A company that supplies cleaning equipment to hospitals needs a mobile robot that sprays disinfectant as fog through corridors and waiting areas. Spraying by hand exposes staff to the chemical and takes them from other work. The robot must drive its round alone among people, beds and trolleys, use the infrared markers already on the ceilings, and return to charge by itself. Staff fill, drain and rinse it from outside. Someone standing, or lying on the floor, must be able to stop it.

It works in its own mist, on smooth floors with sills and ramps. One mechanic must be able to remove the fogging equipment without dismantling the drive.

The supplier will take 300 a year and wants a build cost under US$6,000. The maker is a sheet-metal and plastics shop. Its moulding press takes pieces up to about 350 mm across, and two fitters build each robot with hand tools.

| Need | Target or limit |
|---|---|
| Turning on the spot | within a 600 mm circle |
| Height | 1.7 m at most; fog leaves above 1.3 m |
| Empty mass | 65 kg at most |
| Liquid | 6 kg payload; at least 5 litres a fill |
| Fog | at least 1.2 litres an hour, droplets under 15 microns |
| Speed | at least 0.7 m/s |
| Full, on a 1:12 ramp | climbs, and holds without power |
| Door sill | 10 mm |
| Stop after power loss, level floor | within 0.4 m |
| Supply | 48 V, 90 W mean, 8 hours a charge |
| Knock low at the front | 500 N |
| Hand on a ledge | 100 N |
| Sideways push at the body's top | 100 N without damage |
| Standards | IP20; stop buttons to IEC 60947-5-1 |

The designer's answer:

**What the round asks**

I estimate 55 kg empty. The sums below allow 58 kg, so 64 kg or 628 N with liquid. A 1:12 ramp pulls back with 628 × 0.083 = 52 N, and rolling adds about 13 N. Eight hours at 90 W need 720 Wh. Turning within 600 mm calls for a round base with the driven wheels on its centre line.

**Main choices**

| Choice | Taken | Alternative | Why it loses |
|---|---|---|---|
| Drive | hub motors | in-line gearmotors, about 150 mm long | 314 mm lies between the tyres; two motors leave no room for a 150 mm battery |
| Wheel mounting | sprung slides between four castors | rigid axles | at the foot of a 1:12 ramp the wheels would hang about 6.5 mm clear |
| Mist | ultrasonic discs, 60 W | compressed-air nozzle, say 300 W | 960 / 300 = 3.2 hours, before driving |
| Upper body | open loop | closed load-bearing cabinet | the 254 × 172 × 425 mm fog unit would need a door that size in its wall |
| Large covers | vacuum forming | injection moulding | a loop skin is 693 mm high, beyond the press, and 300 a year is too few to pay for so large a mould |

**Keeping the driven wheels on the floor**

Each 170 mm hub motor is clamped in a block that slides on two 12 mm rods, 10 mm up and 9 mm down. Four springs, two at each wheel, press with 54 N each. With 82 N of wheel and carriage weight, the tyres carry 4 × 54 + 82 = 298 N, nearly half of the full weight.

Climbing takes (52 + 13) × 0.085 / 2 = 2.8 N m a wheel. The motors give 6 N m rated and 15 peak without a reducer. The grip needed is 65 / 298 = 0.22. At 90 rpm the robot does 0.80 m/s.

If the whole weight lands on one wheel, 628 N acts 32 mm outside the block. That is 20 N m on a flatted, bored 16 mm axle with a section modulus of about 350 mm³, or 58 MPa. Two sealed 6003 bearings carry each rotor.

Each hub has a 3 N m brake that sets when its supply goes. Together they give 6 / 0.085 = 71 N, against the ramp's 52 N.

**Meeting people and walls**

A sponge bumper runs round the front, 24 mm above the floor. It slides back 8 mm onto two switches. Its centre lies 12 mm ahead of the base's, so at rest it leads the fender's safety edges all round, and at full stroke it still does so over the middle 200 mm. An aluminium band, 5 × 20 mm, backs the sponge.

Lidar looks out through a 20 mm slot between base and cone. Five ultrasonic pairs, a depth camera and three downward cameras cover what its single plane misses. A camera in the crown reads the ceiling markers.

**A loop that frees the fog unit**

Hexagon posts stack the bottom plate, deck, shelf and neck plate. Above the neck, four 15 × 15 × 2 mm steel tubes are bent into a loop between foot and crown plates. The covers carry none of this load.

For a 100 N push at the crown, I take the worst case: all the overturning goes up and down the tubes. That is 100 × 652 / (2 × 113) = 288 N each. At the outer foot screw, 150 mm inboard, it makes 43 N m. The section there, cut by 9.5 and 5.5 mm holes, has about 162 mm³ at its top face: 267 MPa. S235 would yield at 235, so the tubes are of S355, which yields at 355. Their own bending and twisting take some of the overturning, so only a test can settle the true stress.

A steel hoop carries each half of the tray round the fog unit. A 100 N hand on the tray's rim, 189 mm out, bends the hoop's two legs most at their upper screws, where the holes leave 20 × 4 mm. Leaning 30° to one side, it puts up to 83% on the nearer leg: 100 × 0.83 × 126 / 53.3 = 196 MPa, against a yield of 235.

**Mist without flooding or dry discs**

Up to the filler's mouth the tank measures about 212 × 124 × 224 mm inside, more than 5.5 litres after corners and fittings. A pump lifts liquid into a chamber above it, and an overflow pipe returns the surplus. Its lip keeps 30 mm over the discs. A probe switches 7 mm lower, with 23 mm still over them. The filler's mouth is at 860 mm and the chamber's floor at 882 mm, so filling cannot flood the chamber.

The pump's 18 litres an hour far exceeds the 1.5 turned to mist. A bleed hole empties the chamber when the pump stops, and a cock drains the tank. Filler and cock lie outside the case, so staff can rinse from there too, with the pump sending water through the chamber; how clean that leaves it is to be tested. A fan pushes the mist past a baffle into a 50 mm PVC pipe. Pipe and elbow turn together by hand in an O-ring.

**Processes at 300 a year**

| Pieces | Material | Process |
|---|---|---|
| Bottom, deck, neck, foot and crown plates | mild steel S235, 4 to 5 mm | laser-cut, tapped, powder coated |
| Uprights | S355 tube | bent, drilled in a jig |
| Posts | aluminium 6061-T6 hexagon | sawn, faced, tapped |
| Wheel blocks, axle caps | aluminium 6061-T6 | milled |
| Bumper carrier, band | aluminium 6061-T6 | cut, rolled, welded |
| Battery strap, bumper and socket brackets | steel DC01, 1.5 to 2 mm | laser-cut, bent |
| Skirts, fender, cone, skins, liners, trays | ABS, 3 mm | vacuum formed, routed, painted |
| Neck collars; lenses | ABS; PC | injection moulded |
| Fog case | stainless 304, aluminium 5052 | laser-cut, bent |
| Tank | HDPE | rotationally moulded |
| Chamber, drip tray | PP | vacuum formed, fittings welded on |

Forming needs draft and open shapes, so the barrel-shaped skirt and the liner are split in halves. The cost limit leads me to form both loop skins on one tool and to use one liner and one tray shape twice.

**Supply, stops and cables**

The battery is 48 V, 20 Ah, or 960 Wh. With 15 Ah it would last 720 / 90 = 8.0 hours, with no reserve for ageing. Its 52 cells of 5 Ah, each 21 × 70 mm, lie in two rows in a case of 190 × 150 × 100 mm, which has room for 32 a row. It charges through floor contacts or a rear socket at 2 A, so a full charge takes 20 / 2 = 10 hours. The dock is not in the model yet; whether the robot finds it by itself is to be tested.

Four stop buttons, at 340 and 820 mm on the front and again on the rear, open two relays in series and set the brakes. With the rear pair alone, nobody in the robot's path could reach one. The computer stays on.

Leads rise through a conduit and the neck, then run inside the loop. The motor leads have slack for the suspension. Drip loops and a hood protect the fog board.

**Build and service**

The base is built upwards from its plate. Loop and fog unit are built on benches, then the skirts and fender close the base. Once the pipe is lifted out, the tray halves, one plug and four screws free the fog unit, which leaves sideways. With its round plinth and the tray's brackets off too, six screws free the loop. The battery slides out forwards once fender, skirts and motor driver are off; that is slow, but the battery sits low.

**Check**

| Target | Verdict |
|---|---|
| Turning circle | met: 2 × 262 = 524 mm; with the castors set wider, to be worked out |
| Height, outlet | met: 1,500 mm; mouth centred at 1,473 mm |
| Mass | met on estimate, 55 to 58 kg; to be weighed |
| Liquid | met: 6 kg allowed for, over 5.5 litres a fill |
| Fog | 1.5 l/h rated at the discs; losses in the pipe and droplets to be tested |
| Speed | met: 0.80 m/s |
| Ramp | met: 2.8 of 6 N m; brakes 71 against 52 N; grip on wet floors to be tested |
| Sill | missed from rest: the front castors need about 220 N, grip gives about 150; with a run-up, to be tested. The driven wheels fall short there too: they need 40 / 75 = 0.53 of grip, against about 0.5. Once stopped at a sill, the robot backs off slowly and takes a run-up. To start from rest it needs larger castors and tyres with more grip, still to be worked out |
| Stop | met on paper: 0.8² / (2 × 71 / 64) = 0.29 m; brake delay to be tested |
| 8 hours | met on paper: 960 / 90 = 10.7 hours when new, 8.5 at 80% capacity; to be tested |
| 500 N knock | to be tested |
| Hand on a ledge | by the sum the tray hoop holds, at 196 MPa of 235; its brackets and spacers to be tested |
| Sideways push | missed if the push is steady: 44 to 59 N tips the robot; the tubes' worst-case sum, 267 MPa, is under their yield of 355, but they are still to be tested |
| IP20 | missed as drawn: a 12.5 mm ball must stay out, but from below about 20 mm is open beside each tyre and 14 mm beside each axle cap, and the ball also passes between the neck's collars and beside the drain cock; guards for all these openings have to be worked out, then tested |
| Stop buttons | met: bought to the standard |
| Cost | not costed, so the limit isn't shown: the parts list must be priced before release; shared forming tools, bought hub motors and cut plate serve it |

Some weak spots remain. A steady 100 N push at the top tips the robot: the driven wheels are sprung, so it goes over its castors, about 109 mm out, at 628 × 109 / 1,151 = 59 N. Empty, with the castors swung 16 mm inwards, it goes at 540 × 94 / 1,151 = 44 N. To stand 100 N even then, their wheels must touch the floor at least 100 × 1,151 / 540 = 213 mm out; how such a base still turns within 600 mm has to be worked out. Running down a 1:12 ramp at full speed, the brakes would need up to 0.8² / (2 × 19 / 64) = 1.1 m. There the motor driver holds it to 0.35 m/s: with brakes a tenth weak, 0.35² / (2 × 12 / 64) = 0.33 m. Continuous fogging on the move draws about 145 W and lasts 960 / 145 = 6.6 hours on a new battery. The bumper is a switch, not a cushion, and does not sense from the side. Lidar, sonars and downward cameras slow it before contact; which speed is harmless, tests must still show. Safety edges must cover its sides, where the round trims now sit; what becomes of the trims, and how the edges' leads pass the wheels, has to be worked out.

The model that follows has no dock, wider or larger castors, grippier tyres, side edges or guards for its openings. Its release waits for them all, for the priced parts list and for the tests of the speed at contact.

design.py (build123d, millimetres) builds the pieces and their assembly, and ends with product, the parts list, where each made piece names the folder of its shop programs. Its other words: bodies: what moves as one, the first standing still; joins: how the copies of a body hold; joints: a tree, each at 0 in the pose drawn; stops: copies that meet at the end of a range; followers: pushed along until they touch; rolls: how it runs on the floor; springs: their two ends; cables: drawn only; order: each copy with the way it comes from, and how far; show: about six seconds of the product at work; along: threaded on before the wire is fixed; carries: the load of its use; yearly: how many are made in a year; spec: the ratings, loads, sizes and flows of such a product; drives: what moves each axis; tools: tool points with their payload. Part 1 of 4:

FILE: design.py
"""Self-driving disinfectant fogging robot: round base on two hub motors, cone, neck, open loop with the fog unit, and pipe."""
import math
from functools import cache

from build123d import *


# Formed covers
WALL = 3
SEAM = 0.5
BOND = 0.1  # bond line under glued pieces

# Base skirt, fender and trims
SKIRT_R, SKIRT_WIDEST_Z, SKIRT_BULGE_R = 245, 175, 460
SKIRT_Z0, SKIRT_Z1 = 64, 221
RIM_Z, RIM_EDGE_R = 232, 10
RIM_SCREW_R, RIM_SCREW_ANGLE = 208, 52
TRIM_Z, TRIM_FLOOR_Y, TRIM_RECESS_D, TRIM_DRAFT = 140, 226, 136, 8
RING_D, RING_H, DISC_D, DISC_H, DISC_STEP_D, DISC_STEP_H = 132, 8, 102, 11, 92, 5
RING_CHAMFER, DISC_CHAMFER, TRIM_PLAY = 3, 2, 0.4
TRIM_SCREW_R, TRIM_THREAD = 30, 8
FENDER_Z0, FENDER_Z1, FENDER_END_X = 74, 186, -88
FENDER_SCREW_ANGLE, FENDER_SCREW_ZS, FENDER_BLOCK_R, FENDER_SINK_D = 65, (126, 151), 226, 9.2  # flush and painted
STRIP_ZS, STRIP_ANGLE, STRIP_W, STRIP_H = (108, 169), 63, 15, 5.5
STRIP_LEAD_D = 9  # passes the strip's plug
LENS_ANGLE, LENS_SPAN, LENS_Z0, LENS_Z1 = 41.5, 18, 65, 87
SONAR_Z, SONAR_ANGLE, EYE_PITCH, EYE_D = 206, 39, 20, 12
REAR_SONAR_ANGLE = 160
SONAR_R0, SONAR_R1, SONAR_W, SONAR_FACE_R, SONAR_SCREW_R, SONAR_SCREW_PITCH = 214, 235.5, 44, 239.5, 222, 32
TRANSDUCER_D, SONAR_BOOT = 10, (36, 17, 6)
SOCKET_Z, SOCKET_HOLE_D = 140, 22  # charging socket
LUG_W, FOOT_LUG_ANGLES, FOOT_LUG_R, TOP_LUG_R = 12, (39, 152, -152, -39), 212, 226
TOP_SCREW_Z, FOOT_SCREW_Z, INSERT_D = 175, 96, 5  # the skirts' screws, behind the fender and at the rear

# Bumper
BUMPER_R, BUMPER_ANGLE, RUBBER_Z0, RUBBER_W, RUBBER_EDGE_R = 250, 104, 24, 17, 7
BUMPER_X = -12
BAND_T, BAND_H = 5, 20  # behind the rubber
CARRIER_Z, CARRIER_T, CARRIER_R, CARRIER_INNER_R = 48, 10, 243, 222
BUMPER_TRAVEL, CARRIER_CHORD_X, CARRIER_CHORD, CARRIER_EAR_R = 8, -190, (50, 132), 17
BUMPER_PINS = [(x, s * y) for x, y in ((-214, 52), (-112, 186)) for s in (-1, 1)]
PIN_D, PIN_BODY_D, PIN_BORE, PIN_PLAY, SLOT_END_PLAY = 10, 14, 5.2, 0.5, 0.1
BRACKET_X, BUMPER_SPRING_Y, BUMPER_SWITCH_Y, SPRING_POCKET = -168, 36, 14, 8
BUMPER_SPRING = dict(wire=0.7, outer=7, active_coils=12, free_length=38)
BRACKET_SCREWS = [(-150, s * 30) for s in (-1, 1)]

# Chassis, all of it
PLATE_Z, PLATE_T, PLATE_R = 68, 5, 228
PLATE_TOP = PLATE_Z + PLATE_T
DECK_Z, DECK_T, DECK_R = 215, 4, 232
DECK_TOP = DECK_Z + DECK_T
POST_AF, POST_THREAD = 16, 14
BASE_POSTS = [(x, s * y) for x, y in ((-138, 142), (189, 72)) for s in (-1, 1)]
CASTORS = [(x, s * y) for x, y in ((-162, 97), (150, 122)) for s in (-1, 1)]  # as far out as the bumper and the plate's rim let them stand
CASTOR_D, CASTOR_W, CASTOR_TRAIL, CASTOR_HOLES, CASTOR_PLATE_T = 50, 20, 16, 38, 2.5

# Drive units, all of them
WHEEL_D, TYRE_W, RIM_D, TRACK = 170, 46, 136, 360
AXLE_Z = WHEEL_D / 2
AXLE_D, AXLE_FLATS, AXLE_BORE = 16, 14, 8
HUB_BEARING, HUB_BEARING_SEAT = (17, 35, 10), 9  # 6003-2RS
ROD_X, ROD_Y, ROD_D = 45, 130, 12
PLATE_NOTCHES = ((184, 152), (54, 98))  # length and inner y, for the wheel and for the axle cap with the motor's lead
BLOCK_L, BLOCK_W, BLOCK_Z0, BLOCK_Z1, BLOCK_CORNER_R = 126, 36, 87, 143, 6
CAP_L, CAP_Z0, CAP_GAP, CAP_SCREWS, CAP_THREAD, CAP_CORNER_R, GROOVE_W = 48, 62, 0.5, (34, 18), 15, 3, 16.2
BUSH_D, BUSH_L, BUSH_PRESS, BUSH_PLAY = 19, 28, 0.025, 0.04  # linear ball bearing KH1228
BUFFER_D, WHEEL_TRAVEL, WHEEL_DROOP = 25, 10, 9
BUFFER_T, BUMP_STOP_L = BLOCK_Z0 - WHEEL_DROOP - PLATE_TOP, DECK_Z - BLOCK_Z1 - WHEEL_TRAVEL
WHEEL_SPRING = dict(wire=2.5, outer=32, active_coils=9, free_length=104)  # 54 N each, which puts half of the weight on the drive wheels

# Electrics in the base and the cone, all of them
BATTERY = (190, 150, 100)
STRAP_L, STRAP_T, STRAP_FOOT, STRAP_SCREW_X, STRAP_SCREW_Y, BATTERY_PAD, PAD_T, PAD_SQUEEZE = 140, 1.5, 24, 50, 92, (120, 50), 10, 3
BATTERY_PLAY, BATTERY_TRAY_T, BATTERY_STOP, BATTERY_EAR = 1, 2, (80, 20), 26
BATTERY_TRAY_SCREWS, BATTERY_Z = [(-108, s * 62) for s in (-1, 1)], PLATE_TOP + BATTERY_TRAY_T
DRIVER_X, DRIVER = -163, (84, 110, 30)
BOARD_X, POWER_BOARD, BOARD_T, BOARD_LIFT, BOARD_INSET = 156, (84, 120), 1.6, 20, 5
SOCKET_X, SOCKET_SCREW, SOCKET_BRACKET_W = 226, (211, 11), 36
CONTACT_X, CONTACT_BLOCK, CONTACT_Y, CONTACT, CONTACT_SCREW_Y = 180, (44, 110, 30), 25, (38, 16, 3), 46
CONTACT_PITCH, CONTACT_THREAD, CONTACT_LEAD_D = 24, 9, 6
PLATE_WAYS, SMALL_WAY_D, LARGE_WAY_D = [(-112, 0), (CONTACT_X, -CONTACT_Y), (CONTACT_X, CONTACT_Y)], 12, 18
LIDAR_X, LIDAR_D, LIDAR_BODY_H, LIDAR_HEAD_H, LIDAR_HOLES = -160, 76, 17, 21, 40
BUTTON_WAY_D = 16
CONDUIT_X, CONDUIT_D, CONDUIT_WALL, CONDUIT_WAY_D = 150, 40, 2, 34
BUTTON = (214, 22)
COLUMNS = [(a * 100, b * 55) for a in (-1, 1) for b in (-1, 1)]
SHELF_Z, SHELF_T, SHELF_R = 260, 3, 220
SHELF_TOP = SHELF_Z + SHELF_T
COMPUTER, CONVERTER, CONVERTER_Y, RADIO, RADIO_X, IMU, IMU_X = (130, 150, 52), (100, 90, 32), 140, (60, 100, 24), -160, (30, 50, 12), -95
EAR_T, EAR_INSET, BRACKET_T = 2, 6, 2
SHELF_VENTS = [(x, s * 85) for x in (-40, 0, 40) for s in (-1, 1)]
POWER_PLUGS = {"battery": (-24, 49), "dock": (0, 49), "socket": (21, 49), "drive": (-24, -49), "fog": (0, -49), "logic": (21, -49),
               "button": (36, 27), "stop": (36, 12), "data": (36, -12), "brakes": (36, -26)}

# Cone and neck
CONE_Z0, CONE_Z1, CONE_R0, CONE_R1, CONE_BULGE_R, CONE_EDGE_R, CONE_HOLE_R = 252, 425, 232, 163, 520, 5, 128
STOP_Z, STOP_FLAT, STOP_HOLE_D = 340, 1.5, 22.3  # stop button to IEC 60947-5-1
HIGH_STOP_Z, HIGH_STOP_SEAT_D, HIGH_STOP_FLAT = 820, 31, 0.5  # another at hand height on each band
NECK_RING_R, NECK_RING_T = 159, 3
NECK_PLATE_T, NECK_PLATE_R, CABLE_WAY_D, NECK_POST_R, NECK_POSTS = 5, 150, 60, 80, 6
NECK_PLATE_TOP = CONE_Z1 - WALL
COLLAR_Z0, COLLAR_Z1, COLLAR_RS = CONE_Z1 + NECK_RING_T, 469.5, (152, 148.5, 147)
COLLAR_TIP_Z, FRONT_COLLAR_END, REAR_COLLAR_END = 448, (27, 39, 32), (64, 55, 61)  # angles of each end at its foot, tip and top
COLLAR_SCREW_R, TOWER_D, TOWER_WALL, FRONT_COLLAR_SCREWS, REAR_COLLAR_SCREWS = 134, 13.5, 2.2, (-18, 18), (80, 145, -145, -80)
NECK_EYE_Z, NECK_WINDOW, NECK_CAMERA_ANGLE = 455, (22, 15), 47
NECK_MOUNT_R, NECK_MOUNT_W, NECK_FOOT_R, NECK_HOLE_PITCH, NECK_WAY_D = 110, 36, 95, 22, 14
NECK_TILT, NECK_KINK_Z, NECK_LEG = 25, 447, 21  # the cameras look down at the floor ahead

# Loop: a capsule of tangent arcs (radius, angle), cut flat at both sides and opened through
LOOP_R, LOOP_Z0, LOOP_LOW_Z, LOOP_HIGH_Z = 231, 470, 665, 932
CROWN_ARCS, BOWL_ARCS = ((600, 10), (150, 75), (600, 2.5)), ((600, 8), (145, 82))
SIDE_Y, FLARE_Z, FLARE_ARCS, LOOP_SEAM_Y, LOOP_EDGE_R = 112, 660, ((700, 6), (170, 53)), 104, 5
OPEN_X, OPEN_Z0, OPEN_Z1, OPEN_R0, OPEN_R1, OPEN_DRAFT, OPEN_EDGE_R = 172, 545, 1130, 70, 120, 2, 6
PAD_X, PAD_Z, PAD, PAD_R, PAD_DRAFT, PAD_EDGE_R, PAD_BLEND_R = 237, 1012, (136, 88), 20, 36, 13, 30
FACE_Z, FACE, FACE_R = 1026, (116, 44), 10
DEPTH_Z, DEPTH_PITCH, DEPTH_HOLE_D = 983, 26, 8
TOUCH, SPEAKER_Z, GRILLE_R, GRILLE_HOLE_D = (112, 66), 915, 12, 4
SCREEN_GAP, SCREEN_GASKET_T, USB_SOCKET = 2, 3, (9, 3.4, 7)  # USB-C
SLOT, SLOT_Y, SLOT_ZS, PEEP_Y, PEEP_Z, PEEP_D = (32, 7), 67, (724, 936), 88, 907, 5
LINER_SCREW_ZS = (696, 980)
POST_HOLE_D, SPACER_HOLE_D = 21, 10
SKY_X, SKY_Z, SKY_D, SKY_T, SKY_BODY = 61, 1158.6, 14, 2, (22, 40, 12)  # ceiling camera

# Loop frame, all of it
FOOT_Z, FOOT_T, FOOT_R = 487, 5, 128
FOOT_TOP = FOOT_Z + FOOT_T
TUBE, TUBE_WALL, TUBE_CORNER_R = 15, 2, 3
TUBE_X, TUBE_Y, TUBE_TOP_Z, TUBE_BEND_R, TUBE_END_X = 190, 56.5, 1144, 130, 4
TUBE_SCREW_XS, SKIN_BLOCK_ZS, FACE_SCREW_ZS, TRAY_SCREW_ZS = (17, 40), (760, 870), (905, 960), (645, 675)
CROWN_L, CROWN_T, CROWN_Z, SKY_SCREW_PITCH = 100, 4, TUBE_TOP_Z + TUBE / 2, 28
SKIN_BLOCK_W, SKIN_BLOCK_LEG = 30, 8
FACE_PLATE_Z0, FACE_PLATE_Z1, FACE_PLATE_T, FACE_HOLE_PITCH = 890, 1045, 2, 64
FACE_PLATE_X, TUBE_LOW_Z, STANDOFF_L = TUBE_X + TUBE / 2, FOOT_TOP + TUBE / 2, SIDE_Y - WALL - TUBE_Y - TUBE / 2
FACE_WAYS = {"screen": (-14, 1019), "depth": (14, DEPTH_Z), "speaker": (14, SPEAKER_Z)}

# Plinth and tray
PLINTH_R, PLINTH_Z0, PLINTH_Z1, PLINTH_DRAFT, PLINTH_EDGE_R, PLINTH_ARCH = 163, 546, 597, 3, 5, (120, 36)
PLINTH_PLATE_R, PLINTH_PLATE_T = 150, 6
PLINTH_PLATE_Z = PLINTH_Z1 - WALL - PLINTH_PLATE_T
PLINTH_POSTS = [(a * 78, b * 78) for a in (-1, 1) for b in (-1, 1)]
TRAY_FLOOR_Z, TRAY_FLOOR_R, TRAY_LIP_Z, TRAY_LIP_R, TRAY_X = 700, 158, 706, 180, 169
TRAY_SLOPE, TRAY_COVE_R, TRAY_RISE, TRAY_BEAD_R = 45, 10, 16, 7
HOOP_RS, HOOP_T, HOOP_ARM_X, HOOP_SCREW_X, HOOP_SEAT_Y = (150, 170), 4, 154, 142, 36  # steel under the tray
TRAY_BRACKET_H, TRAY_SPACER, SPACER_SHANK_D = 52, 12, 6

# Fog unit
CASE_L, CASE_W, CASE_Z1, CASE_R, CASE_T = 254, 172, 1022, 10, 1.5
PANEL, PANEL_Z, LEVEL_SLOT, LEVEL_SLOT_Z = (128, 88, 2), 662, (46, 3), 767
FOG_T, FOG_SHELF_Z, FOG_SCREW_Y, FOG_SCREW_ZS = 2, 960, 54, (612, 947, 1007)
FOG_FEET = [(a * 139, b * 20) for a in (-1, 1) for b in (-1, 1)]
LINER_WAY, PLINTH_WAY, PLINTH_WAY_D, FOG_LEADS = (36, -70), (-36, 104), 21, ((-3, 5), (3, 3))  # the leads' offsets and diameters
FOG_SOCKET, FOG_SOCKET_D, FOG_PLUG_D, FOG_PLUG_TAIL = (-88, 629), 12, 15, 30  # M12, IEC 61076-2-111
FOG_FLOOR = PLINTH_Z1 + FOG_T
FOG_BOARD, FOG_BOARD_HOLES, FOG_BOARD_LIFT, PANEL_WINDOW = (116, 72), (106, 62), 8, (84, 40)
FOG_PLUGS = {"supply": (-49, 14), "data": (-50, -4), "atomizer": (-37, -27), "blower": (-18, -27), "chamber": (-1, -27), "pump": (17, -27), "tank": (35, -27)}
VENTS, VENT, SHELF_WAY = [(70, z) for z in (680, 745, 810)], (56, 6), (61, -70, LARGE_WAY_D)  # the tank's level shows in the vents
HOOD_L, HOOD_Z0, HOOD_Z1, HOOD_LIFT = 132, 622, 745, 18
FILTER, FILTER_D, FILTER_H, FILTER_HOLE_D = (85, 0), 64, 7, 42
DRIP, DRIP_WALL, DRIP_FLANGE = (226, 158, 20), 1.5, (245, 164)
SPOUT_X, SPOUT_Z, SPOUT_YS, SPOUT_D = 5, 7, (75, 170), 10  # it ends beyond the plinth
RAIL_X, RAIL, RAIL_WALL, RAIL_R, RAIL_L = 62, 32, 2, 3, 110
TANK, TANK_Y, TANK_R, TANK_EDGE_R, TANK_DRAFT = (220, 132, 234), 11, 22, 10, 1  # 6 litres
TANK_Z = FOG_FLOOR + DRIP_WALL + RAIL
TANK_TOP = TANK_Z + TANK[2]
FILLER, FILLER_Z, FILLER_D, FILLER_WALL, FILLER_BEND_R, FILLER_SOCKET = (-30, 120), 824, 40, 2.5, 22, 14  # outside the case
FILLER_Z1 = FILLER_Z + FILLER_BEND_R + FILLER_SOCKET  # the mouth lies under the tank's top, so the chamber cannot be flooded
COCK, COCK_Y, COCK_END_Y, COCK_DROP, COCK_D, COCK_BORE, KEY_D = (30, 50), 108, 140, 7.5, 10, 7, 13  # drain cock in the tank's floor
TIE_X, TIE_Y, TIE_BAR, TIE_L = 118, -11, (249, 16, 3), 285
TIES, TIE_WAY_D = [(s * TIE_X, TIE_Y) for s in (-1, 1)], 12
CHAMBER_X, CHAMBER, CHAMBER_WALL, CHAMBER_FLANGE, CHAMBER_DRAFT = -37, (142, 112, 82), 2, (164, 144), 3
CHAMBER_SCREWS = [(CHAMBER_X + a * 68, b * 65) for a in (-1, 0, 1) for b in (-1, 1)]
GASKET_T, GASKET_SQUEEZE, LID_T, SLEEVE_D, SLEEVE_WAY_D = 3, 1, 8, 6, 6.5  # the sleeves set the squeeze
CHAMBER_TOP = FOG_SHELF_Z + FOG_T + CHAMBER_WALL
CHAMBER_FLOOR = CHAMBER_TOP - CHAMBER[2]
LID_Z = CHAMBER_TOP + GASKET_T - GASKET_SQUEEZE
BLOWER_X, BLOWER, BLOWER_HOLES, BAFFLE_X, BAFFLE = -76, (60, 25), 50, -42, (96, 24, 3)
ATOMIZER_X, ATOMIZER, ATOMIZER_HOLES, LIQUID_DEPTH = -17, (62, 72, 20), 44, 46
OVERFLOW, OVERFLOW_D, OVERFLOW_WALL, BLEED_D = (-72, 24), 12, 1.5, 1.5
PUMP_X, PUMP_Y, PUMP, PUMP_PORT_Z, PUMP_HOLES = 100, -37, (40, 54, 44), 992, 36
SUCTION, FEED, HOSE_D, HOSE_BORE, HOSE_HOLE_D, HOSE_BEND_R = (55, -30), (18, -44), 7, 4, 6.5, 12
TANK_PROBE, CHAMBER_PROBE, PROBE_D, LID_WAY, LEAD_D = (82, -30), (-86, -42), 8, (-58, -42), 4
TANK_PROBE_L, CHAMBER_PROBE_L = 214, 55  # the chamber's probe switches just under the overflow's lip
LIP, RUBBER_PRESS, LEAD_PRESS = 2, 0.6, 1.4  # a seal's lips, and what its rubber is squeezed by on the diameter

# Fog pipe: PVC-U drain pipe 50 x 2 to GB/T 5836
PIPE_D, PIPE_WALL, PIPE_Z0, PIPE_Z1 = 50, 2, 1024, 1433
PIPE_WAY_D = PIPE_D + 2
SOCKET_D, SOCKET_Z1, SOCKET_PLAY, SEAL_Z, SEAL_CORD = 66, 1058, 0.3, 1046, 2.5
SPIGOT_D, SEAL_GROOVE = 54, (54.2, 3.4)
ELBOW_R, ELBOW_SOCKET, ELBOW_SOCKET_D, ELBOW_MOUTH, AIM = 40, 25, 54, 6, -30
PIPE_LEAD_IN = 1  # for the O-ring

# Holes for metric screws, ISO 273 medium
CLEAR = {3: 3.4, 4: 4.5, 5: 5.5, 6: 6.6}
HEAD_WAY = {4: 8, 5: 9.5, 6: 14}
CLINCH_D = 5.4  # hole for a self-clinching nut M4
ON = (Align.CENTER, Align.CENTER, Align.MIN)
UNDER = (Align.CENTER, Align.CENTER, Align.MAX)


def sin(a):
    return math.sin(math.radians(a))


def cos(a):
    return math.cos(math.radians(a))


def tan(a):
    return math.tan(math.radians(a))


def around(angle, r=0, z=0):
    """A place at that angle from the front, with its x pointing outward."""
    return Rot(0, 0, 180 + angle) * Pos(r, 0, z)


def outward(angle, r, z=0):
    """A place that looks out along its z, with its y up."""
    return around(angle, r, z) * Rot(0, 90, 0) * Rot(0, 0, 90)


def creases(part):
    """The sharp edges of a solid."""
    sides = {}
    for face in part.faces():
        for edge in face.edges():
            sides.setdefault(edge, []).append(face.normal_at(edge @ 0.5))
    return [edge for edge, normals in sides.items() if normals[0].dot(normals[-1]) < 0.99]


def corners(angle):
    return [angle, 180 - angle, angle - 180, -angle]


def grid(dx, dy, x=0, y=0):
    return [(x + a * dx / 2, y + b * dy / 2) for a in (-1, 1) for b in (-1, 1)]


def plan(places):
    return [(p.position.X, p.position.Y) for p in places]


def ears(size, x=0, y=0):
    """The four screw holes in the ears of a cased unit."""
    return grid(size[0] - 2 * EAR_INSET, size[1] - 2 * EAR_INSET, x, y)


SONAR_ANGLES = [0, SONAR_ANGLE, -SONAR_ANGLE, REAR_SONAR_ANGLE, -REAR_SONAR_ANGLE]
RODS = grid(2 * ROD_X, 2 * ROD_Y)
STRAP_SCREWS = grid(2 * STRAP_SCREW_X, 2 * STRAP_SCREW_Y)
BOARD_HOLES = grid(POWER_BOARD[0] - 2 * BOARD_INSET, POWER_BOARD[1] - 2 * BOARD_INSET)
CASTOR_SCREWS = [p for x, y in CASTORS for p in grid(CASTOR_HOLES, CASTOR_HOLES, x, y)]
SONAR_SCREWS = plan([around(a, SONAR_SCREW_R) * Pos(0, s * SONAR_SCREW_PITCH / 2) for a in SONAR_ANGLES for s in (-1, 1)])
RIM_SCREWS = plan([around(a, RIM_SCREW_R) for a in corners(RIM_SCREW_ANGLE)])
FOOT_LUG_SCREWS = plan([around(a, FOOT_LUG_R) for a in FOOT_LUG_ANGLES])
SOCKET_SCREWS = [(SOCKET_SCREW[0], s * SOCKET_SCREW[1]) for s in (-1, 1)]
CONTACT_SCREWS = [(CONTACT_X, s * CONTACT_SCREW_Y) for s in (-1, 1)]
UNIT_SCREWS = [*ears(COMPUTER), *ears(CONVERTER, 0, -CONVERTER_Y), *ears(CONVERTER, 0, CONVERTER_Y), *ears(RADIO, RADIO_X), *ears(IMU, IMU_X)]
NECK_POST_PLACES = plan([around(30 + k * 360 / NECK_POSTS, NECK_POST_R) for k in range(NECK_POSTS)])
COLLAR_SCREWS = plan([around(a, COLLAR_SCREW_R) for a in FRONT_COLLAR_SCREWS + REAR_COLLAR_SCREWS])
NECK_EYE_ANGLES = [0, NECK_CAMERA_ANGLE, -NECK_CAMERA_ANGLE]
NECK_MOUNT_SCREWS = plan([around(a, NECK_FOOT_R) * Pos(0, s * NECK_HOLE_PITCH / 2) for a in NECK_EYE_ANGLES for s in (-1, 1)])
TUBE_SCREWS = [p for x in TUBE_SCREW_XS for p in grid(2 * x, 2 * TUBE_Y)]


# ---------------------------------------------------------------- covers of the base

def skirt_r(z, w=0):
    """Radius of the base at height z, w under its skin."""
    return SKIRT_R - SKIRT_BULGE_R + math.sqrt((SKIRT_BULGE_R - w) ** 2 - (z - SKIRT_WIDEST_Z) ** 2)


@cache
def drum(w, z0=SKIRT_Z0 - 30, z1=SKIRT_Z1 + 30):
    """The barrel of the base, w under its skin."""
    with BuildPart() as body:
        with BuildSketch(Plane.YZ):
            with BuildLine():
                side = ThreePointArc(*[(skirt_r(z, w), z) for z in (z0, (z0 + z1) / 2, z1)])
                Polyline(side @ 1, (0, z1), (0, z0), side @ 0)
            make_face()
        revolve(axis=Axis.Z)
    return body.part


@cache
def skirt_body(w):
    """The barrel with the round recess for the side trim."""
    floor = Plane.XZ.offset(TRIM_FLOOR_Y - w).shift_origin((0, w - TRIM_FLOOR_Y, TRIM_Z))
    r, depth = TRIM_RECESS_D / 2 + w * tan(45 - TRIM_DRAFT / 2), 30
    with BuildPart() as body:
        add(drum(w))
        with Locations(floor):
            Cone(r, r + depth * tan(TRIM_DRAFT), depth, align=ON, mode=Mode.SUBTRACT)
        fillet([e for e in creases(body.part) if e.geom_type == GeomType.BSPLINE], WALL + 1 - w)
    return body.part


def on_barrel(angle, z, w):
    """A place w under the base's skin that looks out square to it."""
    return around(angle, skirt_r(z, w), z) * Rot(0, 90 - math.degrees(math.asin((z - SKIRT_WIDEST_Z) / (SKIRT_BULGE_R - w))), 0)


FENDER_SCREWS = [on_barrel(s * FENDER_SCREW_ANGLE, z, -BOND - WALL) for s in (1, -1) for z in FENDER_SCREW_ZS]
SKIRT_SCREWS = [on_barrel(a, z, 0) for z, angles in ((TOP_SCREW_Z, corners(RIM_SCREW_ANGLE)), (FOOT_SCREW_Z, FOOT_LUG_ANGLES)) for a in angles]
TRIM_SCREWS = [(TRIM_SCREW_R * sin(a), TRIM_Z + TRIM_SCREW_R * cos(a)) for a in (0, 120, 240)]
EYES = [around(a, SKIRT_R, SONAR_Z) * Pos(0, s * EYE_PITCH / 2) * Rot(0, 90, 0) for a in SONAR_ANGLES for s in (-1, 1)]
STRIP_LEADS = [around(0, SKIRT_R, z) * Rot(0, 90, 0) for z in STRIP_ZS]
SKIRT_HOLES = [*[(p, EYE_D) for p in EYES], *[(p, STRIP_LEAD_D) for p in STRIP_LEADS], *[(p, CLEAR[4]) for p in FENDER_SCREWS],
               (around(180, SKIRT_R, SOCKET_Z) * Rot(0, 90, 0), SOCKET_HOLE_D)]


@cache
def make_left_skirt():
    with BuildPart() as skirt:
        add(skirt_body(0))
        add(skirt_body(WALL), mode=Mode.SUBTRACT)
        with Locations((0, -SEAM / 2, SKIRT_Z0)):
            Box(600, 300, SKIRT_Z1 - SKIRT_Z0, align=(Align.CENTER, Align.MAX, Align.MIN), mode=Mode.INTERSECT)
        for place, d in SKIRT_HOLES:
            with Locations(place):
                Cylinder(d / 2, 30, mode=Mode.SUBTRACT)
        with Locations(*SKIRT_SCREWS):
            CounterSinkHole(CLEAR[4] / 2, FENDER_SINK_D / 2, 2 * WALL, 90)
        with BuildSketch(Plane.XZ.offset(TRIM_FLOOR_Y)):
            with Locations(*TRIM_SCREWS):
                Circle(CLEAR[3] / 2)
        extrude(amount=-2 * WALL, mode=Mode.SUBTRACT)
    return skirt.part


@cache
def make_right_skirt():
    with BuildPart() as skirt:
        mirror(make_left_skirt(), about=Plane.XZ)
    return skirt.part


@cache
def rim_body(w, z0=SKIRT_Z1 - 10):
    r = skirt_r(SKIRT_Z1) - w
    with BuildPart() as body:
        with Locations((0, 0, z0)):
            Cone(r + (SKIRT_Z1 - z0) * tan(5), r - (RIM_Z - w - SKIRT_Z1) * tan(5), RIM_Z - w - z0, align=ON)
        fillet(body.edges().filter_by(GeomType.CIRCLE).sort_by(Axis.Z)[-1], RIM_EDGE_R - w)
    return body.part


RIM_HOLES = [((LIDAR_X, 0), LIDAR_D + 2), ((CONDUIT_X, 0), CONDUIT_D + 0.6), (BUTTON, 16.2), *[(p, POST_HOLE_D) for p in COLUMNS], *[(p, CLEAR[4]) for p in RIM_SCREWS]]


@cache
def make_top_rim():
    with BuildPart() as rim:
        add(rim_body(0))
        add(rim_body(WALL), mode=Mode.SUBTRACT)
        split(bisect_by=Plane.XY.offset(SKIRT_Z1 + SEAM))
        with BuildSketch(Plane.XY.offset(RIM_Z)):
            for at, d in RIM_HOLES:
                with Locations(at):
                    Circle(d / 2)
        extrude(amount=-2 * WALL, mode=Mode.SUBTRACT)
    return rim.part


FENDER_NOTCH = [skirt_r(LENS_Z1, -WALL) * sin(LENS_ANGLE + s * (LENS_SPAN / 2 + 0.8)) for s in (-1, 1)]


def fender_notches():
    with BuildSketch(Plane.YZ) as notches:
        with Locations(*[(s * sum(FENDER_NOTCH) / 2, LENS_Z1 + 1) for s in (-1, 1)]):
            RectangleRounded(FENDER_NOTCH[1] - FENDER_NOTCH[0], 40, 6, align=(Align.CENTER, Align.MAX))
    return notches.sketch


@cache
def make_fender():
    with BuildPart() as fender:
        add(drum(-BOND - WALL))
        add(drum(-BOND), mode=Mode.SUBTRACT)
        with Locations((FENDER_END_X, 0, FENDER_Z0)):
            Box(300, 600, FENDER_Z1 - FENDER_Z0, align=(Align.MAX, Align.CENTER, Align.MIN), mode=Mode.INTERSECT)
        extrude(fender_notches(), amount=-300, mode=Mode.SUBTRACT)
        with Locations(*STRIP_LEADS):
            Cylinder(STRIP_LEAD_D / 2, 30, mode=Mode.SUBTRACT)
        with Locations(*FENDER_SCREWS):
            CounterSinkHole(CLEAR[4] / 2, FENDER_SINK_D / 2, 2 * WALL, 90)
    return fender.part


@cache
def make_contact_strip(z):
    """A half-round pressure-sensitive strip, as it lies on the fender."""
    r = (STRIP_W ** 2 / 4 + STRIP_H ** 2) / (2 * STRIP_H)
    middle = skirt_r(z, -2 * BOND - WALL) + STRIP_H - r
    with BuildPart() as strip:
        with BuildSketch(Plane.XZ.rotated((0, 0, 180 - STRIP_ANGLE))):
            with BuildLine():
                ThreePointArc((middle, z - r), (middle + r, z), (middle, z + r))
                Line((middle, z + r), (middle, z - r))
            make_face()
        revolve(axis=Axis.Z, revolution_arc=2 * STRIP_ANGLE)
        for s in (-1, 1):
            end = around(s * STRIP_ANGLE, middle, z)
            with BuildSketch(Plane(end * Rot(90, 0, 0))) as nose:
                with BuildLine():
                    ThreePointArc((0, -r), (r, 0), (0, r))
                    Line((0, r), (0, -r))
                make_face()
            revolve(axis=Axis(end.position, (0, 0, s)), revolution_arc=90)
        add(drum(-2 * BOND - WALL), mode=Mode.SUBTRACT)
    return strip.part


@cache
def make_lens():
    """A red reflector: it has no lamp."""
    with BuildPart() as lens:
        with BuildSketch(Plane.YZ):
            with Locations((0, LENS_Z0)):
                Rectangle(2 * skirt_r(LENS_Z1) * sin(LENS_SPAN / 2) - 4, LENS_Z1 - LENS_Z0, align=(Align.CENTER, Align.MIN))
            fillet(vertices().group_by(Axis.Y)[-1], 7)
        extrude(amount=300)
        add(drum(-BOND - WALL), mode=Mode.INTERSECT)
        add(drum(-BOND), mode=Mode.SUBTRACT)
    return lens.part


@cache
def make_trim_ring():
    with BuildPart() as ring:
        Cylinder(RING_D / 2, RING_H, align=ON)
        chamfer(ring.edges().sort_by(Axis.Z)[-1], RING_CHAMFER)
        Cylinder((DISC_STEP_D + TRIM_PLAY) / 2, RING_H, align=ON, mode=Mode.SUBTRACT)
        with Locations((0, 0, DISC_STEP_H)):
            Cylinder((DISC_D + TRIM_PLAY) / 2, RING_H, align=ON, mode=Mode.SUBTRACT)
    return ring.part


@cache
def make_trim_disc():
    with BuildPart() as disc:
        Cylinder(DISC_STEP_D / 2, DISC_STEP_H, align=ON)
        with Locations((0, 0, DISC_STEP_H)):
            Cylinder(DISC_D / 2, DISC_H - DISC_STEP_H, align=ON)
        chamfer(disc.edges().sort_by(Axis.Z)[-1], DISC_CHAMFER)
        chamfer(disc.edges().sort_by(Axis.Z)[0], 0.5)
        with PolarLocations(TRIM_SCREW_R, 3, 90):  # M3
            Cylinder(1.5, TRIM_THREAD, align=ON, mode=Mode.SUBTRACT)
    return disc.part


def lug_edge(z0, z1, gap):
    """Three points of a lug's edge, that far inside the skirt."""
    return [(skirt_r(z, WALL + gap), z) for z in (z0, (z0 + z1) / 2, z1)]


@cache
def make_top_lug():
    """Hooked over the deck's rim; it carries the top rim, and an insert for the skirt's screw"""
    low, top, inner, under = TOP_SCREW_Z - 10, RIM_Z - WALL, RIM_SCREW_R - 9, DECK_Z - 0.3
    with BuildPart() as lug:
        with BuildSketch(Plane.XZ):
            with BuildLine():
                edge = ThreePointArc(*lug_edge(low, SKIRT_Z1, BOND))
                Polyline(edge @ 1, (DECK_R, top), (inner, top), (inner, DECK_TOP), (DECK_R + 0.5, DECK_TOP), (DECK_R + 0.5, under), (TOP_LUG_R, under), (TOP_LUG_R, low), edge @ 0)
            make_face()
        extrude(amount=LUG_W / 2, both=True)
        with Locations((RIM_SCREW_R, 0, top)):
            Hole(CLEAR[4] / 2)
        with Locations(on_barrel(180, TOP_SCREW_Z, 0)):
            Hole(INSERT_D / 2)
    return lug.part


@cache
def make_foot_lug():
    """It stands on the bottom plate, with one insert for its own screw and one for the skirt's"""
    inner, step, top = FOOT_LUG_R - 8, PLATE_TOP + 10, FOOT_SCREW_Z + 10
    with BuildPart() as lug:
        with BuildSketch(Plane.XZ):
            with BuildLine():
                edge = ThreePointArc(*lug_edge(PLATE_TOP, top, BOND))
                Polyline(edge @ 1, (FOOT_LUG_R + 7, top), (FOOT_LUG_R + 7, step), (inner, step), (inner, PLATE_TOP), edge @ 0)
            make_face()
        extrude(amount=LUG_W / 2, both=True)
        with Locations((FOOT_LUG_R, 0, step)):
            Hole(INSERT_D / 2)
        with Locations(on_barrel(180, FOOT_SCREW_Z, 0)):
            Hole(INSERT_D / 2)
    return lug.part


@cache
def make_sonar_boot():
    """Foam between a sonar and the skirt, which keeps the sender's burst from the receiver"""
    with BuildPart() as boot:
        with BuildSketch():
            RectangleRounded(*SONAR_BOOT[:2], 4)
            add(pattern((TRANSDUCER_D, beside(0, EYE_PITCH))), mode=Mode.SUBTRACT)
        extrude(amount=SONAR_BOOT[2])
    return boot.part


@cache
def make_fender_block():
    """Bonded inside the skirt, and tapped M4 for the fender's screws"""
    z0, z1 = FENDER_SCREW_ZS[0] - 10, FENDER_SCREW_ZS[1] + 10
    with BuildPart() as block:
        with BuildSketch(Plane.XZ):
            with BuildLine():
                edge = ThreePointArc(*lug_edge(z0, z1, 2 * BOND))
                Polyline(edge @ 1, (FENDER_BLOCK_R, z1), (FENDER_BLOCK_R, z0), edge @ 0)
            make_face()
        extrude(amount=LUG_W / 2, both=True)
        with Locations(*[on_barrel(180, z, -BOND - WALL) for z in FENDER_SCREW_ZS]):
            Hole(2)
    return block.part


# ---------------------------------------------------------------- cone and neck

def cone_line(w):
    return RadiusArc((CONE_R0, CONE_Z0), (CONE_R1, CONE_Z1), -CONE_BULGE_R, mode=Mode.PRIVATE).edge().arc_center, CONE_BULGE_R - w


def cone_r(z, w=0):
    centre, r = cone_line(w)
    return centre.X + math.sqrt(r * r - (z - centre.Y) ** 2)


STOP_SLOPE = math.degrees(math.asin((STOP_Z - cone_line(0)[0].Y) / CONE_BULGE_R))
STOP_SEAT = Pos(cone_r(STOP_Z), 0, STOP_Z) * Rot(0, 90 - STOP_SLOPE, 0) * Pos(0, 0, -STOP_FLAT)


@cache
def cone_body(w):
    z0, z1 = CONE_Z0 - 10, CONE_Z1 - w
    with BuildPart() as body:
        with BuildSketch(Plane.YZ):
            with BuildLine():
                side = ThreePointArc(*[(cone_r(z, w), z) for z in (z0, (z0 + z1) / 2, z1)])
                Polyline(side @ 1, (0, z1), (0, z0), side @ 0)
            make_face()
            fillet(vertices().group_by(Axis.Y)[-1].sort_by(Axis.X)[-1], CONE_EDGE_R - w)
        revolve(axis=Axis.Z)
        with Locations(*[side * STOP_SEAT * Pos(0, 0, -w) for side in SIDES]):  # flats for the stop buttons
            Cylinder(60, 10, align=ON, mode=Mode.SUBTRACT)
    return body.part


@cache
def make_cone():
    with BuildPart() as cone:
        add(cone_body(0))
        add(cone_body(WALL), mode=Mode.SUBTRACT)
        split(bisect_by=Plane.XY.offset(CONE_Z0))
        with BuildSketch(Plane.XY.offset(CONE_Z1)):
            Circle(CONE_HOLE_R)
            with Locations(*COLLAR_SCREWS):
                Circle(CLEAR[4] / 2)
        extrude(amount=-WALL - 1, mode=Mode.SUBTRACT)
        with Locations(*STOP_SEATS[::2]):
            Cylinder(STOP_HOLE_D / 2, 12, mode=Mode.SUBTRACT)
    return cone.part


@cache
def make_neck_ring():
    with BuildPart() as ring:
        with BuildSketch():
            Circle(NECK_RING_R)
            Circle(CONE_HOLE_R, mode=Mode.SUBTRACT)
            with Locations(*COLLAR_SCREWS):
                Circle(CLEAR[4] / 2, mode=Mode.SUBTRACT)
        extrude(amount=NECK_RING_T)
    return ring.part


def collar_line(w):
    return [(r - w, z) for r, z in zip(COLLAR_RS, (COLLAR_Z0, (COLLAR_Z0 + COLLAR_Z1) / 2, COLLAR_Z1))]


def collar_ends(ends):
    """For each end of a collar: a plane tangent to the wall, and the foot, tip and top of the end in it."""
    middle = (ends[0] + ends[1]) / 2
    for s in (-1, 1):
        yield s, Plane(outward(s * middle, COLLAR_RS[1])), [(s * COLLAR_RS[1] * sin(a - middle), z) for a, z in zip(ends, (COLLAR_Z0, COLLAR_TIP_Z, COLLAR_Z1))]


def neck_window():
    with BuildSketch(Plane.YZ) as window:
        with Locations((0, NECK_EYE_Z)):
            RectangleRounded(*NECK_WINDOW, 2)
    return window.sketch


def collar(ends, screws, front):
    """A length of the flared collar; its ends are pointed, so that the slanting cameras see out."""
    height = COLLAR_Z1 - COLLAR_Z0
    with BuildPart() as part:
        half = ends[1] + 3 if front else 183 - ends[1]
        with BuildSketch(Plane.XZ.rotated((0, 0, 180 * front - half))):
            with BuildLine():
                outer, inner = ThreePointArc(*collar_line(0)), ThreePointArc(*collar_line(WALL))
                Line(outer @ 0, inner @ 0)
                Line(outer @ 1, inner @ 1)
            make_face()
        revolve(axis=Axis.Z, revolution_arc=2 * half)
        for s, plane, (foot, tip, top) in collar_ends(ends):
            beyond = s * (45 if front else -45)
            with BuildSketch(plane):
                Polygon((foot[0], foot[1] - 1), foot, tip, top, (top[0], top[1] + 1), (beyond, top[1] + 1), (beyond, foot[1] - 1), align=None)
            extrude(amount=40, both=True, mode=Mode.SUBTRACT)
        with Locations(*[around(a, COLLAR_SCREW_R, COLLAR_Z0) for a in screws]):  # screw towers
            Cone(TOWER_D / 2 - height * tan(1), TOWER_D / 2, height, align=ON)
            with Locations((0, 0, height)):
                Box(COLLAR_RS[2] - COLLAR_SCREW_R - 1, TOWER_D - 2, TOWER_WALL, align=(Align.MIN, Align.CENTER, Align.MAX))
                Cone(TOWER_D / 2 - TOWER_WALL - height * tan(1), TOWER_D / 2 - TOWER_WALL, height - WALL, align=UNDER, mode=Mode.SUBTRACT)
            Cylinder(CLEAR[4] / 2, WALL, align=ON, mode=Mode.SUBTRACT)
        if front:
            extrude(neck_window(), amount=-200, mode=Mode.SUBTRACT)
    return part.part


@cache
def make_front_collar():
    return collar(FRONT_COLLAR_END, FRONT_COLLAR_SCREWS, True)


@cache
def make_rear_collar():
    return collar(REAR_COLLAR_END, REAR_COLLAR_SCREWS, False)


# ---------------------------------------------------------------- covers of the loop

@cache
def capsule(w):
    with BuildPart() as body:
        with BuildSketch(Plane.YZ):
            with BuildLine():
                side = Line((LOOP_R - w, LOOP_LOW_Z), (LOOP_R - w, LOOP_HIGH_Z))
                ends = []
                for at, way, arcs, turn in ((side @ 1, (0, 1), CROWN_ARCS, 1), (side @ 0, (0, -1), BOWL_ARCS, -1)):
                    for r, angle in arcs:
                        arc = JernArc(at, way, r - w, turn * angle)
                        at, way = arc @ 1, arc % 1
                    ends.append((at, at - way * (at.X / way.X)))
                Polyline(*ends[0], *ends[1][::-1])
            make_face()
        revolve(axis=Axis.Z)
    return body.part


@cache
def skin_body(w):
    """The whole capsule with the raised pad of the face on its front."""
    depth, shrink = 55, w * tan(45 - PAD_DRAFT / 2)
    grow = depth * tan(PAD_DRAFT) - shrink
    with BuildPart() as pad:
        with BuildSketch(Plane.YZ.offset(w - PAD_X + depth)):
            with Locations((0, PAD_Z)):
                RectangleRounded(PAD[0] + 2 * grow, PAD[1] + 2 * grow, PAD_R + grow)
        extrude(amount=-depth, taper=PAD_DRAFT)
        fillet(pad.faces().sort_by(Axis.X)[0].edges(), PAD_EDGE_R - w)
    with BuildPart() as body:
        add(capsule(w))
        add(pad.part)
        fillet(creases(body.part), PAD_BLEND_R + w)
    return body.part


@cache
def skin():
    with BuildPart() as shell:
        add(skin_body(0))
        add(skin_body(WALL), mode=Mode.SUBTRACT)
        with Locations((-SEAM / 2, 0, LOOP_Z0)):
            Box(300, 2 * LOOP_SEAM_Y - SEAM, 800, align=(Align.MAX, Align.CENTER, Align.MIN), mode=Mode.INTERSECT)
        with Locations((0, 0, OPEN_Z1)):
            Cylinder(PIPE_WAY_D / 2, 50, align=ON, mode=Mode.SUBTRACT)
        with Locations(outward(0, LOOP_R, HIGH_STOP_Z)):  # stop button
            CounterBoreHole(STOP_HOLE_D / 2, HIGH_STOP_SEAT_D / 2, HIGH_STOP_FLAT, 2 * WALL)
    return shell.part


@cache
def make_front_skin():
    with BuildPart() as shell:
        add(skin())
        with BuildSketch(Plane.YZ.offset(-PAD_X)):
            with Locations((0, FACE_Z)):
                RectangleRounded(*FACE, FACE_R)
            with Locations(*[(k * DEPTH_PITCH, DEPTH_Z) for k in (-1, 0, 1)]):
                Circle(DEPTH_HOLE_D / 2)
        extrude(amount=2 * WALL, mode=Mode.SUBTRACT)
    return shell.part


GRILLE = [(0, SPEAKER_Z), *[(GRILLE_R * cos(a), SPEAKER_Z + GRILLE_R * sin(a)) for a in range(0, 360, 60)]]


@cache
def make_rear_skin():
    """Formed on the front skin's tool, and opened for the touch screen, the speaker and the ceiling camera"""
    with BuildPart() as shell:
        add(skin())
        with BuildSketch(Plane.YZ.offset(-PAD_X)):
            with Locations((0, PAD_Z)):
                RectangleRounded(*TOUCH, FACE_R)
            with Locations(*GRILLE):
                Circle(GRILLE_HOLE_D / 2)
        extrude(amount=15, mode=Mode.SUBTRACT)
        with Locations((-SKY_X, 0, OPEN_Z1)):
            Cylinder(SKY_D / 2, 50, align=ON, mode=Mode.SUBTRACT)
    return shell.part


@cache
def make_screen_gasket():
    """Foam between the touch screen and the skin, which takes up the skin's scatter"""
    with BuildPart() as gasket:
        with BuildSketch():
            RectangleRounded(*TOUCH_SCREEN[:2], FACE_R + 2)
            RectangleRounded(*TOUCH_GLASS, FACE_R, mode=Mode.SUBTRACT)
        extrude(amount=SCREEN_GASKET_T)
    return gasket.part


@cache
def make_face_window():
    with BuildPart() as window:
        with BuildSketch():
            RectangleRounded(FACE[0] - 2 * BOND, FACE[1] - 2 * BOND, FACE_R - BOND)
        extrude(amount=WALL)
    return window.part


@cache
def opening(w):
    """The way through the loop, widening to the left; w is measured into the loop's wall."""
    reach = 200
    grow = reach * tan(OPEN_DRAFT) + w / cos(OPEN_DRAFT)
    with BuildPart() as way:
        with BuildSketch(Plane.XZ.offset(reach)):
            with Locations((0, (OPEN_Z0 + OPEN_Z1) / 2)):
                Rectangle(2 * (OPEN_X + grow), OPEN_Z1 - OPEN_Z0 + 2 * grow)
            fillet(vertices().group_by(Axis.Y)[0], OPEN_R0 + grow)
            fillet(vertices().group_by(Axis.Y)[-1], OPEN_R1 + grow)
        extrude(amount=-reach - 30, taper=OPEN_DRAFT)
    return way.part


@cache
def liner_body(w):
    """The left half of the solid loop, with its rounded rims."""
    with BuildPart() as slab:
        with BuildSketch(Plane.YZ):
            with BuildLine():
                side = edge = Line((w - SIDE_Y, 1200), (w - SIDE_Y, FLARE_Z))
                for r, angle in FLARE_ARCS:
                    edge = JernArc(edge @ 1, edge % 1, r + w, -angle)
                Polyline(edge @ 1, ((edge @ 1).X, 400), (20, 400), (20, 1200), side @ 0)
            make_face()
        extrude(amount=300, both=True)
    with BuildPart() as body:
        add(capsule(w))
        add(slab.part, mode=Mode.INTERSECT)
        fillet([e for e in creases(body.part) if (e @ 0.5).Y < -100], LOOP_EDGE_R - w)
        add(opening(w), mode=Mode.SUBTRACT)
        fillet([e for e in creases(body.part) if (e @ 0.5).Y < -100], OPEN_EDGE_R - w)
    return body.part


@cache
def make_liner():
    with BuildPart() as band:  # what the two skins cover
        with Locations((0, -LOOP_SEAM_Y, 400)):
            Box(600, 200, 800, align=(Align.CENTER, Align.MIN, Align.MIN))
        add(opening(WALL + 4), mode=Mode.SUBTRACT)
    with BuildPart() as liner:
        add(liner_body(0))
        add(liner_body(WALL), mode=Mode.SUBTRACT)
        add(band.part, mode=Mode.SUBTRACT)
        with Locations((0, -SEAM / 2, LOOP_Z0)):
            Box(600, 300, 800, align=(Align.CENTER, Align.MAX, Align.MIN), mode=Mode.INTERSECT)
        with Locations((0, 0, OPEN_Z1 - 10)):
            Cylinder(PIPE_WAY_D / 2, 30, align=ON, mode=Mode.SUBTRACT)
        with BuildSketch(Plane.XY.offset(OPEN_Z0 + 5)):  # under the plinth
            with Locations(*PLINTH_POSTS, LINER_WAY):
                Circle(POST_HOLE_D / 2)
            with Locations(*NECK_POST_PLACES):
                Circle(HEAD_WAY[6] / 2)
        extrude(amount=-20, mode=Mode.SUBTRACT)
        with BuildSketch(Plane.YZ):
            with Locations(*[(-SLOT_Y, z) for z in SLOT_ZS]):
                SlotOverall(*SLOT)
            with Locations((-PEEP_Y, PEEP_Z)):
                Circle(PEEP_D / 2)
            with Locations(*[(-TUBE_Y, z) for z in TRAY_SCREW_ZS]):  # for the tray's spacers
                Circle(SPACER_HOLE_D / 2)
        extrude(amount=OPEN_X + 12, both=True, mode=Mode.SUBTRACT)
        with BuildSketch(Plane.XZ.offset(SIDE_Y)):
            with Locations(*[(s * TUBE_X, z) for s in (-1, 1) for z in LINER_SCREW_ZS]):
                Circle(CLEAR[4] / 2)
        extrude(amount=-WALL - 0.5, mode=Mode.SUBTRACT)
    return liner.part


@cache
def make_slot_window():
    with BuildPart() as window:
        with BuildSketch():
            SlotOverall(SLOT[0] - 2 * BOND, SLOT[1] - 2 * BOND)
        extrude(amount=WALL)
    return window.part


@cache
def make_skin_block():
    """Bonded inside a skin, and screwed to the side of an upright"""
    y0 = TUBE_Y + TUBE / 2
    with BuildPart() as block:
        with BuildSketch():
            with Locations((TUBE_X - 7, y0)):
                Rectangle(50, SKIN_BLOCK_LEG, align=Align.MIN)
            with Locations((TUBE_X + 7, y0)):
                Rectangle(36, SKIN_BLOCK_W, align=Align.MIN)
            Circle(LOOP_R - WALL - BOND, mode=Mode.INTERSECT)
        extrude(amount=LUG_W / 2, both=True)
        with Locations((TUBE_X, y0, 0)):
            Cylinder(CLEAR[4] / 2, 30, rotation=(90, 0, 0), mode=Mode.SUBTRACT)
    return block.part


@cache
def plinth_body(w):
    z0, r = PLINTH_Z0 - 10, PLINTH_R - w
    with BuildPart() as body:
        with Locations((0, 0, z0)):
            Cone(r + 10 * tan(PLINTH_DRAFT), r - (PLINTH_Z1 - w - PLINTH_Z0) * tan(PLINTH_DRAFT), PLINTH_Z1 - w - z0, align=ON)
        fillet(body.edges().filter_by(GeomType.CIRCLE).sort_by(Axis.Z)[-1], PLINTH_EDGE_R - w)
    return body.part


ARCH_R = (PLINTH_ARCH[0] ** 2 + PLINTH_ARCH[1] ** 2) / (2 * PLINTH_ARCH[1])


@cache
def make_plinth():
    with BuildPart() as plinth:
        add(plinth_body(0))
        add(plinth_body(WALL), mode=Mode.SUBTRACT)
        split(bisect_by=Plane.XY.offset(PLINTH_Z0))
        with Locations((0, 0, PLINTH_Z0 + PLINTH_ARCH[1] - ARCH_R)):  # clears the liner's corners
            Cylinder(ARCH_R, 400, rotation=(0, 90, 0), mode=Mode.SUBTRACT)
        with Locations(*[(x, y, PLINTH_Z1) for x, y in FOG_FEET]):
            Hole(CLEAR[5] / 2, 2 * WALL)
        with Locations((*PLINTH_WAY, PLINTH_Z1)):
            Hole(PLINTH_WAY_D / 2, 2 * WALL)
        with Locations(*[(x, y, PLINTH_Z1) for x, y in TIES]):  # under the fog unit
            Hole(TIE_WAY_D / 2, 2 * WALL)
    return plinth.part


@cache
def tray_body(w):
    """The dished tray with its beaded rim, solid beneath."""
    z, z0 = TRAY_FLOOR_Z - w, TRAY_FLOOR_Z - 15
    with BuildPart() as body:
        with BuildSketch(Plane.YZ):
            with BuildLine():
                floor = Line((0, z), (TRAY_FLOOR_R, z))
                cove = JernArc(floor @ 1, floor % 1, TRAY_COVE_R + w, TRAY_SLOPE)
                slope = PolarLine(cove @ 1, TRAY_RISE, TRAY_SLOPE)
                bead = JernArc(slope @ 1, slope % 1, TRAY_BEAD_R - w, -TRAY_SLOPE - 82)
                lip = PolarLine(bead @ 1, ((bead @ 1).Y - z0) / sin(82), -82)
                Polyline(lip @ 1, (0, z0), (0, z))
            make_face()
        revolve(axis=Axis.Z)
    return body.part


TRAY_CUT = (CASE_L + 3, CASE_W + 2 * PANEL[2] + 2)

@cache
def make_tray():
    with BuildPart() as tray:
        add(tray_body(0))
        add(tray_body(WALL), mode=Mode.SUBTRACT)
        with BuildSketch(Plane.XY.offset(TRAY_LIP_Z)):
            Circle(220)
            Circle(TRAY_LIP_R, mode=Mode.SUBTRACT)
        extrude(amount=-30, mode=Mode.SUBTRACT)
        with Locations((0, -SEAM / 2, TRAY_FLOOR_Z)):
            Box(2 * TRAY_X, 300, 60, align=(Align.CENTER, Align.MAX, Align.CENTER), mode=Mode.INTERSECT)
        with BuildSketch(Plane.XY.offset(TRAY_FLOOR_Z)):
            RectangleRounded(*TRAY_CUT, CASE_R)
        extrude(amount=20, both=True, mode=Mode.SUBTRACT)
    return tray.part


# ---------------------------------------------------------------- chassis, all of it

def flange(at, out, up, width, leg, t):
    """A leg bent off a plate's edge at an inner radius of one thickness; at lies on the face toward which it rises."""
    with BuildPart() as part:
        with BuildSketch(Plane(at, out, Vector(out).cross(Vector(up)))):
            with BuildLine():
                inner = CenterArc((0, t), t, -90, 90)
                outer = CenterArc((0, t), 2 * t, -90, 90)
                Polyline(inner @ 1, (t, leg), (2 * t, leg), outer @ 1)
                Line(inner @ 0, outer @ 0)
            make_face()
        extrude(amount=width / 2, both=True)
    return part.part


def pattern(*groups):
    """A sketch of round holes, from (diameter, places) pairs."""
    with BuildSketch() as holes:
        for d, places in groups:
            with Locations(*[tuple(p[:2]) for p in places]):
                Circle(d / 2)
    return holes.sketch


@cache
def make_bottom_plate():
    with BuildPart() as plate:
        with BuildSketch():
            Circle(PLATE_R)
            for length, y in PLATE_NOTCHES:
                with Locations((0, y + 100), (0, -y - 100)):
                    RectangleRounded(length, 200, 6, mode=Mode.SUBTRACT)
            add(pattern((CLEAR[6], BASE_POSTS + RODS), (CLEAR[4], FOOT_LUG_SCREWS), (5, CASTOR_SCREWS + BUMPER_PINS + STRAP_SCREWS + BATTERY_TRAY_SCREWS),
                        (4, BRACKET_SCREWS + SOCKET_SCREWS + CONTACT_SCREWS + ears(DRIVER, DRIVER_X)), (3, [(BOARD_X + x, y) for x, y in BOARD_HOLES]),
                        (SMALL_WAY_D, PLATE_WAYS)), mode=Mode.SUBTRACT)
        extrude(amount=PLATE_T)
    return plate.part


@cache
def make_battery_tray():
    """Carries the battery between two stops, and slides out forward with it."""
    t, x = BATTERY_TRAY_T, BATTERY[0] / 2 + BATTERY_PLAY - BATTERY_TRAY_T
    with BuildPart() as tray:
        with BuildSketch():
            Rectangle(2 * x, BATTERY[1])
            with Locations(*[(ear_x + 10, y) for ear_x, y in BATTERY_TRAY_SCREWS]):
                RectangleRounded(40, BATTERY_EAR, 4)
            add(pattern((CLEAR[5], BATTERY_TRAY_SCREWS)), mode=Mode.SUBTRACT)
        extrude(amount=t)
        for s in (-1, 1):
            add(flange((s * x, 0, t), (s, 0, 0), (0, 0, 1), *BATTERY_STOP, t))
    return tray.part


@cache
def make_deck():
    with BuildPart() as deck:
        with BuildSketch():
            Circle(DECK_R)
            add(pattern((CLEAR[6], BASE_POSTS + RODS + COLUMNS), (CLEAR[3], SONAR_SCREWS + grid(LIDAR_HOLES, LIDAR_HOLES, LIDAR_X)), (4, RIM_SCREWS),
                        (CONDUIT_WAY_D, [(CONDUIT_X, 0)]), (SMALL_WAY_D, [(LIDAR_X, 0)]), (BUTTON_WAY_D, [BUTTON])), mode=Mode.SUBTRACT)
        extrude(amount=DECK_T)
    return deck.part


@cache
def make_shelf():
    with BuildPart() as shelf:
        with BuildSketch():
            Circle(SHELF_R)
            add(pattern((CLEAR[6], COLUMNS), (CLINCH_D, UNIT_SCREWS), (CONDUIT_WAY_D, [(CONDUIT_X, 0)]), (LIDAR_D + 4, [(LIDAR_X, 0)])), mode=Mode.SUBTRACT)
            with Locations(*SHELF_VENTS):
                SlotOverall(32, 9, mode=Mode.SUBTRACT)
        extrude(amount=SHELF_T)
    return shelf.part


@cache
def make_neck_plate():
    with BuildPart() as plate:
        with BuildSketch():
            Circle(NECK_PLATE_R)
            add(pattern((CLEAR[6], COLUMNS + NECK_POST_PLACES), (4, COLLAR_SCREWS + NECK_MOUNT_SCREWS), (CABLE_WAY_D, [(0, 0)])), mode=Mode.SUBTRACT)
        extrude(amount=NECK_PLATE_T)
    return plate.part


@cache
def make_foot_plate():
    with BuildPart() as plate:
        with BuildSketch():
            Circle(FOOT_R)
            add(pattern((CLEAR[6], NECK_POST_PLACES), (6, PLINTH_POSTS), (5, TUBE_SCREWS), (CABLE_WAY_D, [(0, 0)])), mode=Mode.SUBTRACT)
        extrude(amount=FOOT_T)
    return plate.part


@cache
def make_plinth_plate():
    with BuildPart() as plate:
        with BuildSketch():
            Circle(PLINTH_PLATE_R)
            add(pattern((5, FOG_FEET), (PLINTH_WAY_D + 7, [PLINTH_WAY]), (HEAD_WAY[6], NECK_POST_PLACES)), mode=Mode.SUBTRACT)
        extrude(amount=PLINTH_PLATE_T)
        with Locations(*[(x, y, PLINTH_PLATE_T) for x, y in PLINTH_POSTS]):
            CounterSinkHole(CLEAR[6] / 2, 6.8, counter_sink_angle=90)
    return plate.part


POSTS = {"Base post": (PLATE_TOP, DECK_Z), "Slot post": (DECK_TOP, SHELF_Z), "Column": (SHELF_TOP, NECK_PLATE_TOP - NECK_PLATE_T),
         "Neck post": (NECK_PLATE_TOP, FOOT_Z), "Plinth post": (FOOT_TOP, PLINTH_PLATE_Z)}


@cache
def make_post(name):
    """Hexagon bar, tapped M6 at both ends."""
    length = POSTS[name][1] - POSTS[name][0]
    with BuildPart() as post:
        with BuildSketch():
            RegularPolygon(POST_AF / 2, 6, major_radius=False)
        extrude(amount=length)
        with Locations((0, 0, length), Rot(180, 0, 0)):
            CounterSinkHole(3, 3.4, POST_THREAD, 90)
    return post.part


@cache
def make_guide_rod():
    """Hardened and ground shaft, tapped M6 at both ends."""
    length = DECK_Z - PLATE_TOP
    with BuildPart() as rod:
        Cylinder(ROD_D / 2, length, align=ON)
        chamfer(rod.edges().filter_by(GeomType.CIRCLE), 0.5)
        with Locations((0, 0, length), Rot(180, 0, 0)):
            CounterSinkHole(3, 3.4, POST_THREAD, 90)
    return rod.part


@cache
def make_wheel_block():
    """Its origin is on the axle; the groove takes the axle's flats."""
    z0, z1 = BLOCK_Z0 - AXLE_Z, BLOCK_Z1 - AXLE_Z
    with BuildPart() as block:
        with BuildSketch(Plane.XY.offset(z0)):
            RectangleRounded(BLOCK_L, BLOCK_W, BLOCK_CORNER_R)
        extrude(amount=z1 - z0)
        Box(GROOVE_W, BLOCK_W, AXLE_FLATS, mode=Mode.SUBTRACT)
        with Locations(*[place for s in (-1, 1) for place in (Pos(s * ROD_X, 0, z1), Pos(s * ROD_X, 0, z0) * Rot(180, 0, 0))]):
            CounterSinkHole(BUSH_D / 2, BUSH_D / 2 + 0.5, z1 - z0, 90)
        with Locations(*[(x, y, z0) for x, y in grid(*CAP_SCREWS)]):
            Cylinder(3, CAP_THREAD, align=ON, mode=Mode.SUBTRACT)
    return block.part


@cache
def make_axle_cap():
    z0, z1 = CAP_Z0 - AXLE_Z, BLOCK_Z0 - CAP_GAP - AXLE_Z
    with BuildPart() as cap:
        with BuildSketch(Plane.XY.offset(z0)):
            RectangleRounded(CAP_L, BLOCK_W, CAP_CORNER_R)
            add(pattern((CLEAR[6], grid(*CAP_SCREWS))), mode=Mode.SUBTRACT)
        extrude(amount=z1 - z0)
        Box(GROOVE_W, BLOCK_W, AXLE_FLATS, mode=Mode.SUBTRACT)
    return cap.part
